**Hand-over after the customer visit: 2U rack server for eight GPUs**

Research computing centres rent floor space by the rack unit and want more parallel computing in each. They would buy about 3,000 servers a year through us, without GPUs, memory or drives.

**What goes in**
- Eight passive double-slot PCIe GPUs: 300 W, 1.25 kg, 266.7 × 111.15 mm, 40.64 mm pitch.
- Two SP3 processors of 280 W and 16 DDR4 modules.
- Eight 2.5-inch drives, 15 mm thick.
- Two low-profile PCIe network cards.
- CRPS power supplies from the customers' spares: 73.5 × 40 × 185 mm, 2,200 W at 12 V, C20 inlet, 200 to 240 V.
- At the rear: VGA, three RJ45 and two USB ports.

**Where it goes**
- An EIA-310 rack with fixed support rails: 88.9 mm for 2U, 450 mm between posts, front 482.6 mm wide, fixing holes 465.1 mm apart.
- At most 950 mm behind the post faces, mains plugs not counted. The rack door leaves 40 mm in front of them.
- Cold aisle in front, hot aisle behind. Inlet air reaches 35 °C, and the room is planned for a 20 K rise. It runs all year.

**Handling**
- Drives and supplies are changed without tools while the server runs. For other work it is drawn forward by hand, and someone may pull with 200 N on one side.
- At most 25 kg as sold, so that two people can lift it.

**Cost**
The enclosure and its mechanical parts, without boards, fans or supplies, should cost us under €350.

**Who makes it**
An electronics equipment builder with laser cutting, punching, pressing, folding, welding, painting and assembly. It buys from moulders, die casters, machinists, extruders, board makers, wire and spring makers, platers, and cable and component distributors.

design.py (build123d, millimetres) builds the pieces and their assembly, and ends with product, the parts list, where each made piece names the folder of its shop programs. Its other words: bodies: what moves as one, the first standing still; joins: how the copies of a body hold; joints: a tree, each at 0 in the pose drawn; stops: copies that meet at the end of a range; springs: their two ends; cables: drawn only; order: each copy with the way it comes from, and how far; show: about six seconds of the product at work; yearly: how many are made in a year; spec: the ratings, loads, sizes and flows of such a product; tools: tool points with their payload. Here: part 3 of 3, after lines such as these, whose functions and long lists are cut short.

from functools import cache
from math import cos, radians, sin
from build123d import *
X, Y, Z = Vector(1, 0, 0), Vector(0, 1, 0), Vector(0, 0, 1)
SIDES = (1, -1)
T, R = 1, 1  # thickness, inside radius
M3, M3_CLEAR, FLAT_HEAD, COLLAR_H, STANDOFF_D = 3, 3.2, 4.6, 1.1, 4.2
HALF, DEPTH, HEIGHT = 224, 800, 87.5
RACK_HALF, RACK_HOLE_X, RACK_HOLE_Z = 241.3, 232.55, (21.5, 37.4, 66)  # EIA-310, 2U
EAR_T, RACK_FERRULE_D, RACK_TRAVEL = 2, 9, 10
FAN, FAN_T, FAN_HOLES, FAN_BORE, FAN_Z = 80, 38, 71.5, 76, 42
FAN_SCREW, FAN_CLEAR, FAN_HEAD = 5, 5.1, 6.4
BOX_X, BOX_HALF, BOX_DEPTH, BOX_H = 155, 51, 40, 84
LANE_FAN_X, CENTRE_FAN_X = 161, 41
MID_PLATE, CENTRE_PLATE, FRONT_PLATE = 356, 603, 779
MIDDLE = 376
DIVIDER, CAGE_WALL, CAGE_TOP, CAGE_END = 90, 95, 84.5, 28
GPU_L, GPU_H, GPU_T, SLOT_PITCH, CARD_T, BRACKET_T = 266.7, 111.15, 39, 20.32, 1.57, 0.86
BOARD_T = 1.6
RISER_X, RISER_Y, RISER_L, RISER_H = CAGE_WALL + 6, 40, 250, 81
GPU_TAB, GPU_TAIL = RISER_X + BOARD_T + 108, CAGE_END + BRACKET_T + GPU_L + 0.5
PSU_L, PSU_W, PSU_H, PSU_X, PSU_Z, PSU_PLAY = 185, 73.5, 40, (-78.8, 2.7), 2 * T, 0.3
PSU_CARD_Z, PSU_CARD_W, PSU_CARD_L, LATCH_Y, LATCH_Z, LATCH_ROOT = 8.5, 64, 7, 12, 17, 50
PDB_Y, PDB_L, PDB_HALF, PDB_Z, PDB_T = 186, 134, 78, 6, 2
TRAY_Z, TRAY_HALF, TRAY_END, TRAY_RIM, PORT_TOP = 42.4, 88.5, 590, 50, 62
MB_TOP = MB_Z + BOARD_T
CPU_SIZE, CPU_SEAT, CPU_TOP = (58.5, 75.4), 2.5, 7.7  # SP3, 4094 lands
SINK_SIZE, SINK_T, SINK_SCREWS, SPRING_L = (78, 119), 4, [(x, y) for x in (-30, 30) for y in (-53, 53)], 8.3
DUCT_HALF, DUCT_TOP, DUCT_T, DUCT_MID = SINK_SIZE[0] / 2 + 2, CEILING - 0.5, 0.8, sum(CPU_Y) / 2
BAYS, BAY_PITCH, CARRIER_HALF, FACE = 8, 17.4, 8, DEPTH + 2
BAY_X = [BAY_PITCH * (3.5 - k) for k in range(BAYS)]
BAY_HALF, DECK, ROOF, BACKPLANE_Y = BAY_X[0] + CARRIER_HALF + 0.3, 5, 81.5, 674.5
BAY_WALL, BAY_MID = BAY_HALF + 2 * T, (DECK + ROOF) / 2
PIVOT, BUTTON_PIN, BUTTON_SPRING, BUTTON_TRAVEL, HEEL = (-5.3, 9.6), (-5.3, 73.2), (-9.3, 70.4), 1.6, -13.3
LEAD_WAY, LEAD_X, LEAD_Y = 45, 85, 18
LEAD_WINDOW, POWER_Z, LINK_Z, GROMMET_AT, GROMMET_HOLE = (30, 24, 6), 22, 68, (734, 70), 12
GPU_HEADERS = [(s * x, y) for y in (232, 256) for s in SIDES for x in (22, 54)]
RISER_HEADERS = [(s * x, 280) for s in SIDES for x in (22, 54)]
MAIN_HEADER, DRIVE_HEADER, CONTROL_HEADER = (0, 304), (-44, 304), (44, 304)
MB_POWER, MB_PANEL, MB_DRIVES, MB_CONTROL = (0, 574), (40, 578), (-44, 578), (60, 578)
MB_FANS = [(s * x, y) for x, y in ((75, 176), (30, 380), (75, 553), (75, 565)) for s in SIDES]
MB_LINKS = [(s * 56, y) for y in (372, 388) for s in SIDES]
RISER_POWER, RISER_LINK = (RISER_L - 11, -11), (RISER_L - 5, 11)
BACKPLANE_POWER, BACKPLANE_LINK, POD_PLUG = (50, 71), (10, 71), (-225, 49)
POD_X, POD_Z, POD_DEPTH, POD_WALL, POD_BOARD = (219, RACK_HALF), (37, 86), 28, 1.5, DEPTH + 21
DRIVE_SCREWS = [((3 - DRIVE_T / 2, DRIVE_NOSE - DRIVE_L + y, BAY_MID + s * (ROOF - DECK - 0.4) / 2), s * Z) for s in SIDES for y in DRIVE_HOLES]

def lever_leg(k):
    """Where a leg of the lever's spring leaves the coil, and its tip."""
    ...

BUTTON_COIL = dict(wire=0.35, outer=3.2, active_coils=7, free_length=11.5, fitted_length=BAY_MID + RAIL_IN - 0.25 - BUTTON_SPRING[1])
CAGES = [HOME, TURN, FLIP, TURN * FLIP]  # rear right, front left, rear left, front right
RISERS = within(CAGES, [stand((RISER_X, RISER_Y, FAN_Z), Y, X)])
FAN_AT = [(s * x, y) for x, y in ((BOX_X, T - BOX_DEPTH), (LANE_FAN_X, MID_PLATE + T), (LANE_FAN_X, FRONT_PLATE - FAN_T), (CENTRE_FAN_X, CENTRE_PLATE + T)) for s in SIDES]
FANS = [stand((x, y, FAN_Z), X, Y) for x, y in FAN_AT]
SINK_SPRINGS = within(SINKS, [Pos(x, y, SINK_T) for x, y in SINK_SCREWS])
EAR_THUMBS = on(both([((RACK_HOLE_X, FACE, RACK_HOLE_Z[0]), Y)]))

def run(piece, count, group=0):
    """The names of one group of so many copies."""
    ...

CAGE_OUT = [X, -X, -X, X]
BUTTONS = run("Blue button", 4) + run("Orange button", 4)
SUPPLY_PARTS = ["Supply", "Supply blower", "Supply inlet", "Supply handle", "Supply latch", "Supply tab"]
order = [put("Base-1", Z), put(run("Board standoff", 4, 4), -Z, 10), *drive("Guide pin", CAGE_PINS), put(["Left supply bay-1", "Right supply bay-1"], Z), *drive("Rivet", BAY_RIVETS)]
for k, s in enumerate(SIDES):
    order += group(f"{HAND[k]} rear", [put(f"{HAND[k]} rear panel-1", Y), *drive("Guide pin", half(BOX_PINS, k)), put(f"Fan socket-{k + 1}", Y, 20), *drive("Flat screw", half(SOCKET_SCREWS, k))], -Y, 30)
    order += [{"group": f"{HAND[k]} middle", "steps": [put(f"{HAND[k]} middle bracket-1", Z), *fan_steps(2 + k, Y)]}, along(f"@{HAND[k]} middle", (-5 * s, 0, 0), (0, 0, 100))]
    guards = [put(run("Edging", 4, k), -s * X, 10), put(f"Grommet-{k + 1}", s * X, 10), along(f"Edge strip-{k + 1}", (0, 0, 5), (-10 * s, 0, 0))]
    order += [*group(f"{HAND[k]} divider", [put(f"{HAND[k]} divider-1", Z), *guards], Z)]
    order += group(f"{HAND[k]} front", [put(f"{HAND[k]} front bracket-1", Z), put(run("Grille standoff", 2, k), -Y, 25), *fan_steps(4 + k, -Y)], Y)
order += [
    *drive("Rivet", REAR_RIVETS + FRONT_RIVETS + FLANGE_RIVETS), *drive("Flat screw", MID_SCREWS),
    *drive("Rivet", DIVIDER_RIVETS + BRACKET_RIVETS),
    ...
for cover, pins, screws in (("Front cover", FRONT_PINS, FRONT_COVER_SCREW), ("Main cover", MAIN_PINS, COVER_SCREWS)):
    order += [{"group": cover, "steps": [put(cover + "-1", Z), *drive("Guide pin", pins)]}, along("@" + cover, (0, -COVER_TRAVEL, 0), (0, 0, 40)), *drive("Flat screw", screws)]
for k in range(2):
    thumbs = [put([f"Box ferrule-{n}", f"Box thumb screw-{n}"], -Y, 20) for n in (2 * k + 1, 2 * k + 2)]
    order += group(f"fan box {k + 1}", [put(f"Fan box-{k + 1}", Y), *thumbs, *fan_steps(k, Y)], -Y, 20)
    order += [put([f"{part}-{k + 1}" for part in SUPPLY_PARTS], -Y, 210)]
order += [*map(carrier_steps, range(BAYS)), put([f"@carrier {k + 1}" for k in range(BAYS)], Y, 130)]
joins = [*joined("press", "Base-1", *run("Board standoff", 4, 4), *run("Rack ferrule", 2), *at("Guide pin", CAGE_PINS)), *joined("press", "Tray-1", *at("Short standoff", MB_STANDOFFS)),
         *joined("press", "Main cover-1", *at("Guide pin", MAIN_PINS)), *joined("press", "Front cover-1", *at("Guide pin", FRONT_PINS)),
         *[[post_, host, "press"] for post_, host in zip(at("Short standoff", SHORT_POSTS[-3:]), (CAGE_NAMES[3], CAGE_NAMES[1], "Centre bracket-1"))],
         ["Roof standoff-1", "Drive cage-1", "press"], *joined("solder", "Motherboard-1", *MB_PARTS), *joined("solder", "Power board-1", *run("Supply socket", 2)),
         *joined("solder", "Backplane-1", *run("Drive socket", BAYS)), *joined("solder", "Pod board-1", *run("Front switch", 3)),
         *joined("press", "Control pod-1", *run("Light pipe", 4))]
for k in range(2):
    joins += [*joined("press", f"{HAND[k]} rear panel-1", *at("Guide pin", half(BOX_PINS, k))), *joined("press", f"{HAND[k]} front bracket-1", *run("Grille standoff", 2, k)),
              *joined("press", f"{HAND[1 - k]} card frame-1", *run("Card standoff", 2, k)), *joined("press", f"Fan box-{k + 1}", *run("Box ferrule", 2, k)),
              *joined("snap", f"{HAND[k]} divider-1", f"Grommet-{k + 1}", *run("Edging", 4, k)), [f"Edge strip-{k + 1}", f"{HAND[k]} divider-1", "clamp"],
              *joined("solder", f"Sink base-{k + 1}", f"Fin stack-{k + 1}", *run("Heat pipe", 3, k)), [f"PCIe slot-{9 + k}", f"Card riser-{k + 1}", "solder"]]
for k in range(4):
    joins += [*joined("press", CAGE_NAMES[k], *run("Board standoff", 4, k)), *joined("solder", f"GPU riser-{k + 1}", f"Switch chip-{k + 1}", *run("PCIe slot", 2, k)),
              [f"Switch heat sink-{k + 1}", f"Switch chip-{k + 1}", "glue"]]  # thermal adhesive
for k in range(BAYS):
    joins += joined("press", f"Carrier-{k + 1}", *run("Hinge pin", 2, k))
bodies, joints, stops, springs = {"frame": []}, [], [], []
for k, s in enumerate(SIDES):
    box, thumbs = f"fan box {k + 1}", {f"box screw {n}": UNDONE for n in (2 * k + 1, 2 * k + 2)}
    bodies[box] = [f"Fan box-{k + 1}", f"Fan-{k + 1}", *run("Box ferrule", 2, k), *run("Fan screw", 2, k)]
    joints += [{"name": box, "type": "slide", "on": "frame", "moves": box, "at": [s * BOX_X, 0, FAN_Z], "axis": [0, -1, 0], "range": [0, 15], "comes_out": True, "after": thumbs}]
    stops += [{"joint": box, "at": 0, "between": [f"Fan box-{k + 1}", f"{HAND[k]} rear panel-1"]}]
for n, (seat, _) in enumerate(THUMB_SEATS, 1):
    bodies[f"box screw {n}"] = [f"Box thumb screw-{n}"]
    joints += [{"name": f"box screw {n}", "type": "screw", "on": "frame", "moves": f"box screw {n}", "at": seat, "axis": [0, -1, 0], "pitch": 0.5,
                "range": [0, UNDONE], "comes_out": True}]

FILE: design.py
for n, seat in enumerate(EAR_THUMBS, 1):  # their own springs hold them back until they are run into the rack's cage nuts
    bodies[f"rack screw {n}"] = [f"Rack thumb screw-{n}"]
    joints += [{"name": f"rack screw {n}", "type": "screw", "on": "frame", "moves": f"rack screw {n}", "at": seat.position, "axis": [0, -1, 0], "pitch": 0.8,
                "range": [0, 360 * RACK_TRAVEL / 0.8], "holds_by": [f"Rack thumb screw-{n}", f"Rack ferrule-{n}"]}]

for n, (x, y) in enumerate(FAN_AT, 1):
    bodies[f"rotor {n}"] = [f"Fan rotor-{n}"]
    joints += [{"name": f"fan {n}", "type": "hinge", "on": f"fan box {n}" if n <= 2 else "frame", "moves": f"rotor {n}", "at": [x, y, FAN_Z], "axis": [0, 1, 0]}]
for n, x in enumerate(PSU_X, 1):
    bodies[f"supply {n}"], bodies[f"latch {n}"] = [f"{part}-{n}" for part in SUPPLY_PARTS[:4]], [f"{part}-{n}" for part in SUPPLY_PARTS[4:]]
    joints += [{"name": f"supply {n}", "type": "slide", "on": "frame", "moves": f"supply {n}", "at": [x + PSU_W / 2, 0, PSU_Z], "axis": [0, -1, 0], "range": [0, 200],
                "comes_out": True, "after": {f"latch {n}": 3}},
               {"name": f"latch {n}", "type": "hinge", "on": f"supply {n}", "moves": f"latch {n}", "at": [x + PSU_W - 0.4, LATCH_ROOT, PSU_Z + LATCH_Z], "axis": [0, 0, -1],
                "range": [0, 3], "flexes": f"Supply latch-{n}"}]
    stops += [{"joint": f"supply {n}", "at": 0, "between": [f"Supply-{n}", f"Supply socket-{n}"]}]
LEVER_OPEN = 90
for n, x in enumerate(BAY_X, 1):
    carrier, lever, catch = f"carrier {n}", f"lever {n}", f"button {n}"
    bodies[carrier] = [f"{piece}-{n}" for piece in ("Carrier", "Carrier shield", "Drive", "Button spring", "Lever spring")] + run("Hinge pin", 2, n - 1) + run("Drive screw", 4, n - 1)
    bodies[lever], bodies[catch] = [f"Lever-{n}"], [BUTTONS[n - 1]]
    joints += [{"name": carrier, "type": "slide", "on": "frame", "moves": carrier, "at": [x, FACE, BAY_MID], "axis": [0, 1, 0], "range": [0, 125], "comes_out": True,
                "after": {catch: BUTTON_TRAVEL, lever: LEVER_OPEN}},
               {"name": catch, "type": "slide", "on": carrier, "moves": catch, "at": [x, FACE + BUTTON_PIN[0], BUTTON_PIN[1]], "axis": [0, 0, 1], "range": [0, BUTTON_TRAVEL]},
               {"name": lever, "type": "hinge", "on": carrier, "moves": lever, "at": [x, FACE + PIVOT[0], PIVOT[1]], "axis": [-1, 0, 0], "range": [0, LEVER_OPEN],
                "after": {catch: BUTTON_TRAVEL}, "holds_by": [BUTTONS[n - 1], f"Lever-{n}"]}]
    stops += [{"joint": carrier, "at": 0, "between": [f"Carrier-{n}", "Bezel-1"]}, {"joint": catch, "at": 0, "between": [BUTTONS[n - 1], f"Hinge pin-{2 * n}"]},
              {"joint": catch, "at": BUTTON_TRAVEL, "between": [BUTTONS[n - 1], f"Carrier-{n}"]}, {"joint": lever, "at": LEVER_OPEN, "between": [f"Lever-{n}", f"Carrier-{n}"]}]
    springs += [{"copy": f"Lever spring-{n}", "from": [carrier, lever_leg(0)[1] + (x, FACE, 0)], "to": [lever, lever_leg(1)[1] + (x, FACE, 0)]}]
    seat = Vector(x, FACE + BUTTON_SPRING[0], BUTTON_SPRING[1])
    springs += [{"copy": f"Button spring-{n}", "from": [catch, seat], "to": [carrier, seat + Z * BUTTON_COIL["fitted_length"]]}]
for n, seat in enumerate(SINK_SPRINGS, 1):
    springs += [{"copy": f"Sink spring-{n}", "from": ["frame", seat.position], "to": ["frame", seat.position + Z * SPRING_L]}]


def lead(d, colour, *points):
    """A lead through the points, which leaves each of them heading from its neighbour behind to its neighbour ahead."""
    p = [Vector(point) for point in points]
    return {"d": d, "finish": colour + " rubber", "through": [["frame", here, (b - a).normalized()] for a, here, b in zip(p[:1] + p, p, p[1:] + p[-1:])]}


def twin(*points):
    """The live core and the return of a light lead, side by side."""
    return [lead(1.5, colour, *[Vector(p) + (Y + Z) * 0.8 * s for p in points]) for s, colour in zip(SIDES, ("red", "black"))]


def plug(header, z, height=10):
    return [(*header, z), (*header, z + height)]


def crossing(side, y, z):
    """Through a divider, from the middle lane outward."""
    return [(side * (DIVIDER - 8), y, z), (side * (DIVIDER + 10), y, z)]


def over_centre(side, z):
    return [(side * LEAD_X, CENTRE_PLATE + y, z) for y in (-8, 8, 42, 47)]


PDB_TOP, ROUND_TRAY = PDB_Z + PDB_T, (TRAY_END + CENTRE_PLATE) / 2
cables = [
    lead(11, "black", *plug(MAIN_HEADER, PDB_TOP + 14, 6), (0, 570, 26), (0, ROUND_TRAY, 40), (0, ROUND_TRAY, 68), *plug(MB_POWER, MB_TOP + 14)[::-1]),
    lead(3, "black", *plug(CONTROL_HEADER, PDB_TOP + 4), (60, 570, 26), (60, ROUND_TRAY, 40), (60, ROUND_TRAY, 58), *plug(MB_CONTROL, MB_TOP + 4)[::-1]),
    lead(5.5, "yellow", *plug(DRIVE_HEADER, PDB_TOP + 10), (-76, 570, 26), (-76, ROUND_TRAY, 40), (-80, ROUND_TRAY - 3, 60), *over_centre(-1, 70)[1:],
         *[(-BACKPLANE_POWER[0], BACKPLANE_Y - BOARD_T - y, BACKPLANE_POWER[1]) for y in (18, 10)]),
    lead(4, "grey", *plug(MB_DRIVES, MB_TOP + 7), *over_centre(-1, 82), *[(-BACKPLANE_LINK[0], BACKPLANE_Y - BOARD_T - y, BACKPLANE_LINK[1]) for y in (18, 7)]),
    *twin(*plug(MB_PANEL, MB_TOP + 4), *over_centre(1, 82), (80, 770, 82), (80, 786, 82), (110, 789, 78), (210, 789, 78), (219.5, 789, 76), (219.5, 789, 68), (219.5, 792, 54),
         (222, DEPTH, POD_PLUG[1]), (-POD_PLUG[0], POD_BOARD - BOARD_T - 4, POD_PLUG[1]))]
for k, (cage, riser) in enumerate(zip(CAGES, RISERS)):
    side, front = CAGE_OUT[k].X, k % 2
    way, slot = MIDDLE + (LEAD_WAY if front else -LEAD_WAY), 2 * front + (side < 0)
    in_cage, on_riser = (lambda *p: (cage * Pos(*p)).position), (lambda *p: (riser * Pos(*p)).position)
    for n, s in enumerate(SIDES):
        cables += [lead(7, "yellow", *plug(GPU_HEADERS[4 * front + 2 * (side < 0) + n], PDB_TOP + 13, 6), *crossing(side, way + 5 * s, POWER_Z + 4),
                        *[in_cage(180, GPU_TAIL + y, FAN_Z + s * SLOT_PITCH) for y in (18, -0.5)])]
    cables += [lead(5.5, "yellow", *plug(RISER_HEADERS[2 * (side < 0) + front], PDB_TOP + 10, 5), *crossing(side, way, POWER_Z - 5), *[on_riser(RISER_L + u, RISER_POWER[1], BOARD_T + 4) for u in (20, 0)]),
               lead(4, "grey", *plug(MB_LINKS[slot], MB_TOP + 7), (side * 80, MB_LINKS[slot][1], LINK_Z - 3), *crossing(side, way, LINK_Z - 3), *[on_riser(RISER_L + u, RISER_LINK[1], BOARD_T + 3) for u in (20, 0)])]
for k, s in enumerate(SIDES):
    socket, header = s * BOX_X + 45, lambda n: plug(MB_FANS[2 * n + k], MB_TOP + 10, 16)[::-1]
    cables += [*twin((s * BOX_X + FAN / 2, -30, 70), (socket, -20, 64), (socket, 7, 58)),
               *twin((socket, 9, 58), (socket, 16, 60), crossing(s, LEAD_Y, 58)[1], (s * 86, LEAD_Y, 58), (s * 86, 40, 66), (s * 86, 160, 70), *header(0)),
               *twin((s * (LANE_FAN_X - FAN / 2), 388, 74), *crossing(s, MIDDLE + LEAD_WAY, LINK_Z + 5)[::-1], (s * 79, 388, 74),
                     *[(s * (DUCT_HALF + x), DUCT_MID, 63) for x in (6, -4)], (*MB_FANS[2 + k], MB_TOP + 10)),
               *twin((s * (LANE_FAN_X - FAN / 2), 746, 70), *crossing(s, *GROMMET_AT)[::-1], *over_centre(s, 76)[::-1], *header(2)),
               *twin((s * (CENTRE_FAN_X + FAN / 2), 620, 65), *over_centre(s, 65)[1::-1], *header(3))]


def made(folder, material="galvanised steel DX51D", finish="zinc steel", **more):
    return {"folder": folder, "material": material, "finish": finish, **more}


def bought(name, material, finish, grams, **more):
    return {"bought": name, "material": material, "finish": finish, "grams": grams, **more}


def thread(male, start, end, d=M3, pitch=0.5):
    return {"male": male, "d": d, "pitch": pitch, "from": list(start), "to": list(end)}


def screw(name, length, grams=0.3, d=M3, pitch=0.5, top=-0.7):
    return bought(name, "steel", "zinc steel", grams, threads=[thread(True, (0, 0, top), (0, 0, -length), d, pitch)])


BLACK, PLASTIC, LCP = "black plastic", "PC-ABS V0", "LCP, plated copper alloy contacts"
FAN_NAME = "fan 80 x 38, 12 V 48 W, 130 CFM, 1100 Pa"
SUPPLY_NAME = "CRPS power supply 185 x 73.5 x 40, 200 to 240 V in, 12 V 2200 W out, fused, with C20 inlet, handle and latch"
REGULATOR_NAME = "regulator module 12 V to 1.2 V, 130 A, with heat sink"
BOX_SCREW_NAME, RACK_SCREW_NAME = "self-clinching captive panel screw M3, blue cap", "self-clinching captive thumb screw M5, sprung"
turns = {f"fan {n}": 720 for n in range(1, len(FANS) + 1)}

product = {
    "name": "2U rack server for eight GPUs",
    "yearly": 3000,
    "pieces": {
        **{name: made(name.lower().replace(" ", "_")) for name in (
            "Base", "Main cover", "Front cover", "Right rear panel", "Left rear panel", "Fan box", "Left supply bay", "Right supply bay", "Right divider", "Left divider", "Tray", "Left card frame",
            "Right card frame", "GPU cage A", "GPU cage B", "Right middle bracket", "Left middle bracket", "Right front bracket", "Left front bracket", "Centre bracket",
            "Drive cage", "Drive deck", "Handle brace")},
        **{name: made(name.lower().replace(" ", "_"), finish="black paint") for name in ("Bezel", "Right grille", "Left grille", "Ear plate")},
        "Handle": made("handle", "mild steel S235", "chrome"),
        "Tray handle": made("tray_handle", "mild steel S235", "blackened steel"),
        "Lifting strap": made("lifting_strap", "PET", "white plastic", flexible=True),
        "Air duct": made("air_duct", "PC V0", BLACK),
        "Lever spring": made("lever_spring", "stainless steel 304", "stainless steel"),
        "Control pod": made("control_pod", PLASTIC, BLACK),
        "Carrier": made("carrier", PLASTIC, BLACK),
        "Lever": made("lever", "PC V0", BLACK),
        "Blue button": made("button", PLASTIC, "#2350c0 plastic"),
        "Orange button": made("button", PLASTIC, "#f47c20 plastic"),
        "Button spring": made("button_spring", "stainless steel 304", "stainless steel"),
        "Carrier shield": made("carrier_shield", "stainless steel 304", "stainless steel"),
        "Sink base": made("sink_base", "copper", "copper"),
        "Fin stack": made("fin_stack", "aluminium 1050-H14", "nickel"),
        "Sink spring": made("sink_spring", "spring steel", "steel"),
        "Switch heat sink": made("switch_heat_sink", "aluminium 6063-T6", "aluminium"),
        **{name: made(name.lower().replace(" ", "_"), "FR4", "#1c4f9c plastic") for name in ("Motherboard", "Power board", "GPU riser", "Card riser", "Backplane", "Pod board")},
        "Fan": bought(FAN_NAME, "PBT-GF30 V0", BLACK, 150),
        "Fan rotor": bought(FAN_NAME, "PBT-GF30 V0", BLACK, 70),
        "Fan socket": bought("panel socket for a 4-wire fan, M3 insert", "PA6 V0", BLACK, 3, threads=[thread(False, (0, T, 0), (0, T + 6, 0))]),

        "Supply": bought(SUPPLY_NAME, "galvanised steel", "zinc steel", 950),
        "Supply blower": bought(SUPPLY_NAME, "PBT-GF30 V0", BLACK, 45),

        "Supply inlet": bought(SUPPLY_NAME, "PA6 V0", BLACK, 15),
        "Supply handle": bought(SUPPLY_NAME, "steel", "black paint", 9),
        "Supply latch": bought(SUPPLY_NAME, "stainless spring steel 301", "stainless steel", 5, flexible=True),
        "Supply tab": bought(SUPPLY_NAME, PLASTIC, "#f47c20 plastic", 2),
        "Supply socket": bought("CRPS card-edge socket 2 x 25, right angle, 185 A", LCP, BLACK, 14),
        "Processor socket": bought("processor socket SP3, LGA 4094, with load frame", "stainless steel", "stainless steel", 190,
                                   threads=[thread(False, (x, y, CPU_TOP - 0.7), (x, y, 1)) for x, y in SINK_SCREWS]),
        "Processor": bought("server processor SP3, 64 cores, 280 W", "copper", "nickel", 110),
        "Regulator": bought(REGULATOR_NAME, "FR4", BLACK, 22),
        "Regulator sink": bought(REGULATOR_NAME, "aluminium", "aluminium", 10),
        "Heat pipe": bought("heat pipe 6 x 90, flattened to 2.5", "copper", "copper", 8),
        "Sink screw": screw("shoulder screw M3, shoulder 4 x 13", 4, 2.4, top=0),
        "Memory slot": bought("DDR4 DIMM socket, 288 contacts", LCP, "#1d3f9a plastic", 9),
        "PCIe slot": bought("PCIe x16 socket, 164 contacts", LCP, BLACK, 8),
        "Switch chip": bought("PCIe switch chip, 48 lanes, BGA 27 x 27, 14 W", "silicon", "nickel", 6),
        "Drive socket": bought("SFF-8639 drive socket, vertical", LCP, BLACK, 3),
        "VGA port": bought("DE-15 socket, right angle", "PBT-GF30 V0", "#1f4fd0 plastic", 9),
        "Management jack": bought("RJ45 jack with magnetics", LCP, "#2a2c2e plastic", 6),
        "Network jacks": bought("double RJ45 jack with magnetics", LCP, "#2a2c2e plastic", 12),
        "USB ports": bought("double USB 3 type A socket", LCP, "#1e78e0 plastic", 6),
        "Rear switch": bought("tactile switch, right angle, with cap", "PA6 V0", BLACK, 0.6),
        "Front switch": bought("tactile switch 6 x 6 x 10, surface mount", "PA6 V0", "grey plastic", 0.4),
        "Light pipe": bought("press-in light pipe 1.6 x 8, ribbed, with shoulder", "PC", "clear", 0.02),
        "Network card": bought("low-profile PCIe network card, two SFP28 ports", "FR4", "nickel", 110),
        "Fabric card": bought("low-profile PCIe fabric card, two SFP28 ports", "FR4", "nickel", 120),
        "GPU": bought("passive PCIe GPU, double slot, 300 W", "aluminium", "#55585c paint", 1250, prop=True),
        "Drive": bought("2.5-inch drive, 15 mm", "aluminium", "aluminium", 160, threads=[thread(False, Vector(p) - way * 3.1, Vector(p) - way * 7.5) for p, way in DRIVE_SCREWS]),
        "Box ferrule": bought(BOX_SCREW_NAME, "steel", "nickel", 2),
        "Box thumb screw": bought(BOX_SCREW_NAME, "steel", "#7fa3e6 plastic", 2, threads=[thread(True, (0, 0, 0), (0, 0, -4))]),
        "Rack ferrule": bought(RACK_SCREW_NAME, "steel", "nickel", 8),
        "Rack thumb screw": bought(RACK_SCREW_NAME, "steel", "nickel", 18),
        "Edging": bought("grommet edging for 1 mm sheet, cut to 98", "rubber", "black rubber", 0.7, flexible=True),
        "Edge strip": bought("clip-on edge guard for 1 mm sheet, cut to 16", "rubber", "black rubber", 0.1, flexible=True),
        "Grommet": bought("rubber grommet for a 12 mm hole, 12 x 8, 1 mm panel", "rubber", "black rubber", 0.87, flexible=True),
        "Rivet": bought("steel blind rivet 3 x 5, small countersunk head 4.6, grip 1.5 to 2.5", "steel", "zinc steel", 0.2, set=True),
        "Ear rivet": bought("steel blind rivet 3 x 6, small countersunk head 4.6, grip 2.5 to 3.5", "steel", "zinc steel", 0.25, set=True),
        "Pod screw": screw("undercut flat head thread-forming screw 3 x 28, head 4.6", 28, 1.3, pitch=-1, top=-20),
        "Pod spacer": bought("nylon spacer sleeve 5 x 3.2, cut to 17.4", "PA6", "white plastic", 0.2),
        "Flat screw": screw("undercut flat head screw M3 x 4, small head 4.6, cross recess, nylon patch", 4),
        "Drive screw": screw("undercut flat head screw M3 x 6, small head 4.6, cross recess, nylon patch", 6),
        "Fan screw": screw("self-tapping fan screw 5 x 10, flat head", 10, 1.1, FAN_SCREW, -1.6),
        "Pan screw": {"bought": "ISO7045 M3x4"},
        "Long screw": {"bought": "ISO7045 M3x6"},
        "Riser screw": {"bought": "ISO7045 M3x6"},
        "GPU screw": {"bought": "ISO7045 M3x4"},
        "Guide pin": bought("self-clinching flush pin 4 x 4", "stainless steel", "stainless steel", 0.4),
        "Hinge pin": bought("hinge pin 2 x 16, knurled at one end", "stainless steel", "stainless steel", 0.4),
        "Short standoff": {"bought": "STANDOFF M3x3"},
        "Card standoff": {"bought": "STANDOFF M3x4"},
        "Roof standoff": {"bought": "STANDOFF M3x5"},
        "Board standoff": {"bought": "STANDOFF M3x6"},
        "Grille standoff": {"bought": "STANDOFF M3x20"},
    },
    "bodies": bodies, "joins": joins, "joints": joints, "stops": stops, "springs": springs, "cables": cables, "order": order,
    "show": [{"move": {"latch 1": 3, "button 4": BUTTON_TRAVEL}, "seconds": 0.4}, {"move": {"lever 4": LEVER_OPEN, "supply 1": 20}, "seconds": 0.6},
             {"move": {"supply 1": 150, "carrier 4": 100}, "seconds": 1.2}, {"move": {"supply 1": 0, "carrier 4": 0}, "seconds": 1.2},
             {"move": {"latch 1": 0, "lever 4": 0}, "seconds": 0.5}, {"move": {"button 4": 0}, "seconds": 0.2},
             {"move": turns, "light": True, "seconds": 2, "steady": True}],
    "spec": {"size": [2 * RACK_HALF, None, HEIGHT], "volts": 230, "watts": 3400,
             "mates": [["Base-1", "rack 19 2U"], ["Supply-1", "CRPS"], ["Left supply bay-1", "CRPS bay"], ["Supply inlet-1", "C20"], ["Drive-1", "drive 2.5"],
                       ["Carrier-1", "drive 2.5 bay"], ["Management jack-1", "RJ45 jack"], ["Fan-1", "fan 80"], ["Fan box-1", "fan 80 seat"]],
             "loads": [{"on": "Handle-1", "newtons": 200, "way": [0, 1, 0]}, {"on": "Tray handle-1", "newtons": 60, "way": [0, -1, 0]}],
             "swap": {"pull": [0, -1, 0], "grip": "Supply handle-1", "release": "latch 1", "tools": False},
             "air": {"in": [0, 1, 0], "watts": 3400, "rise": 20}},
}
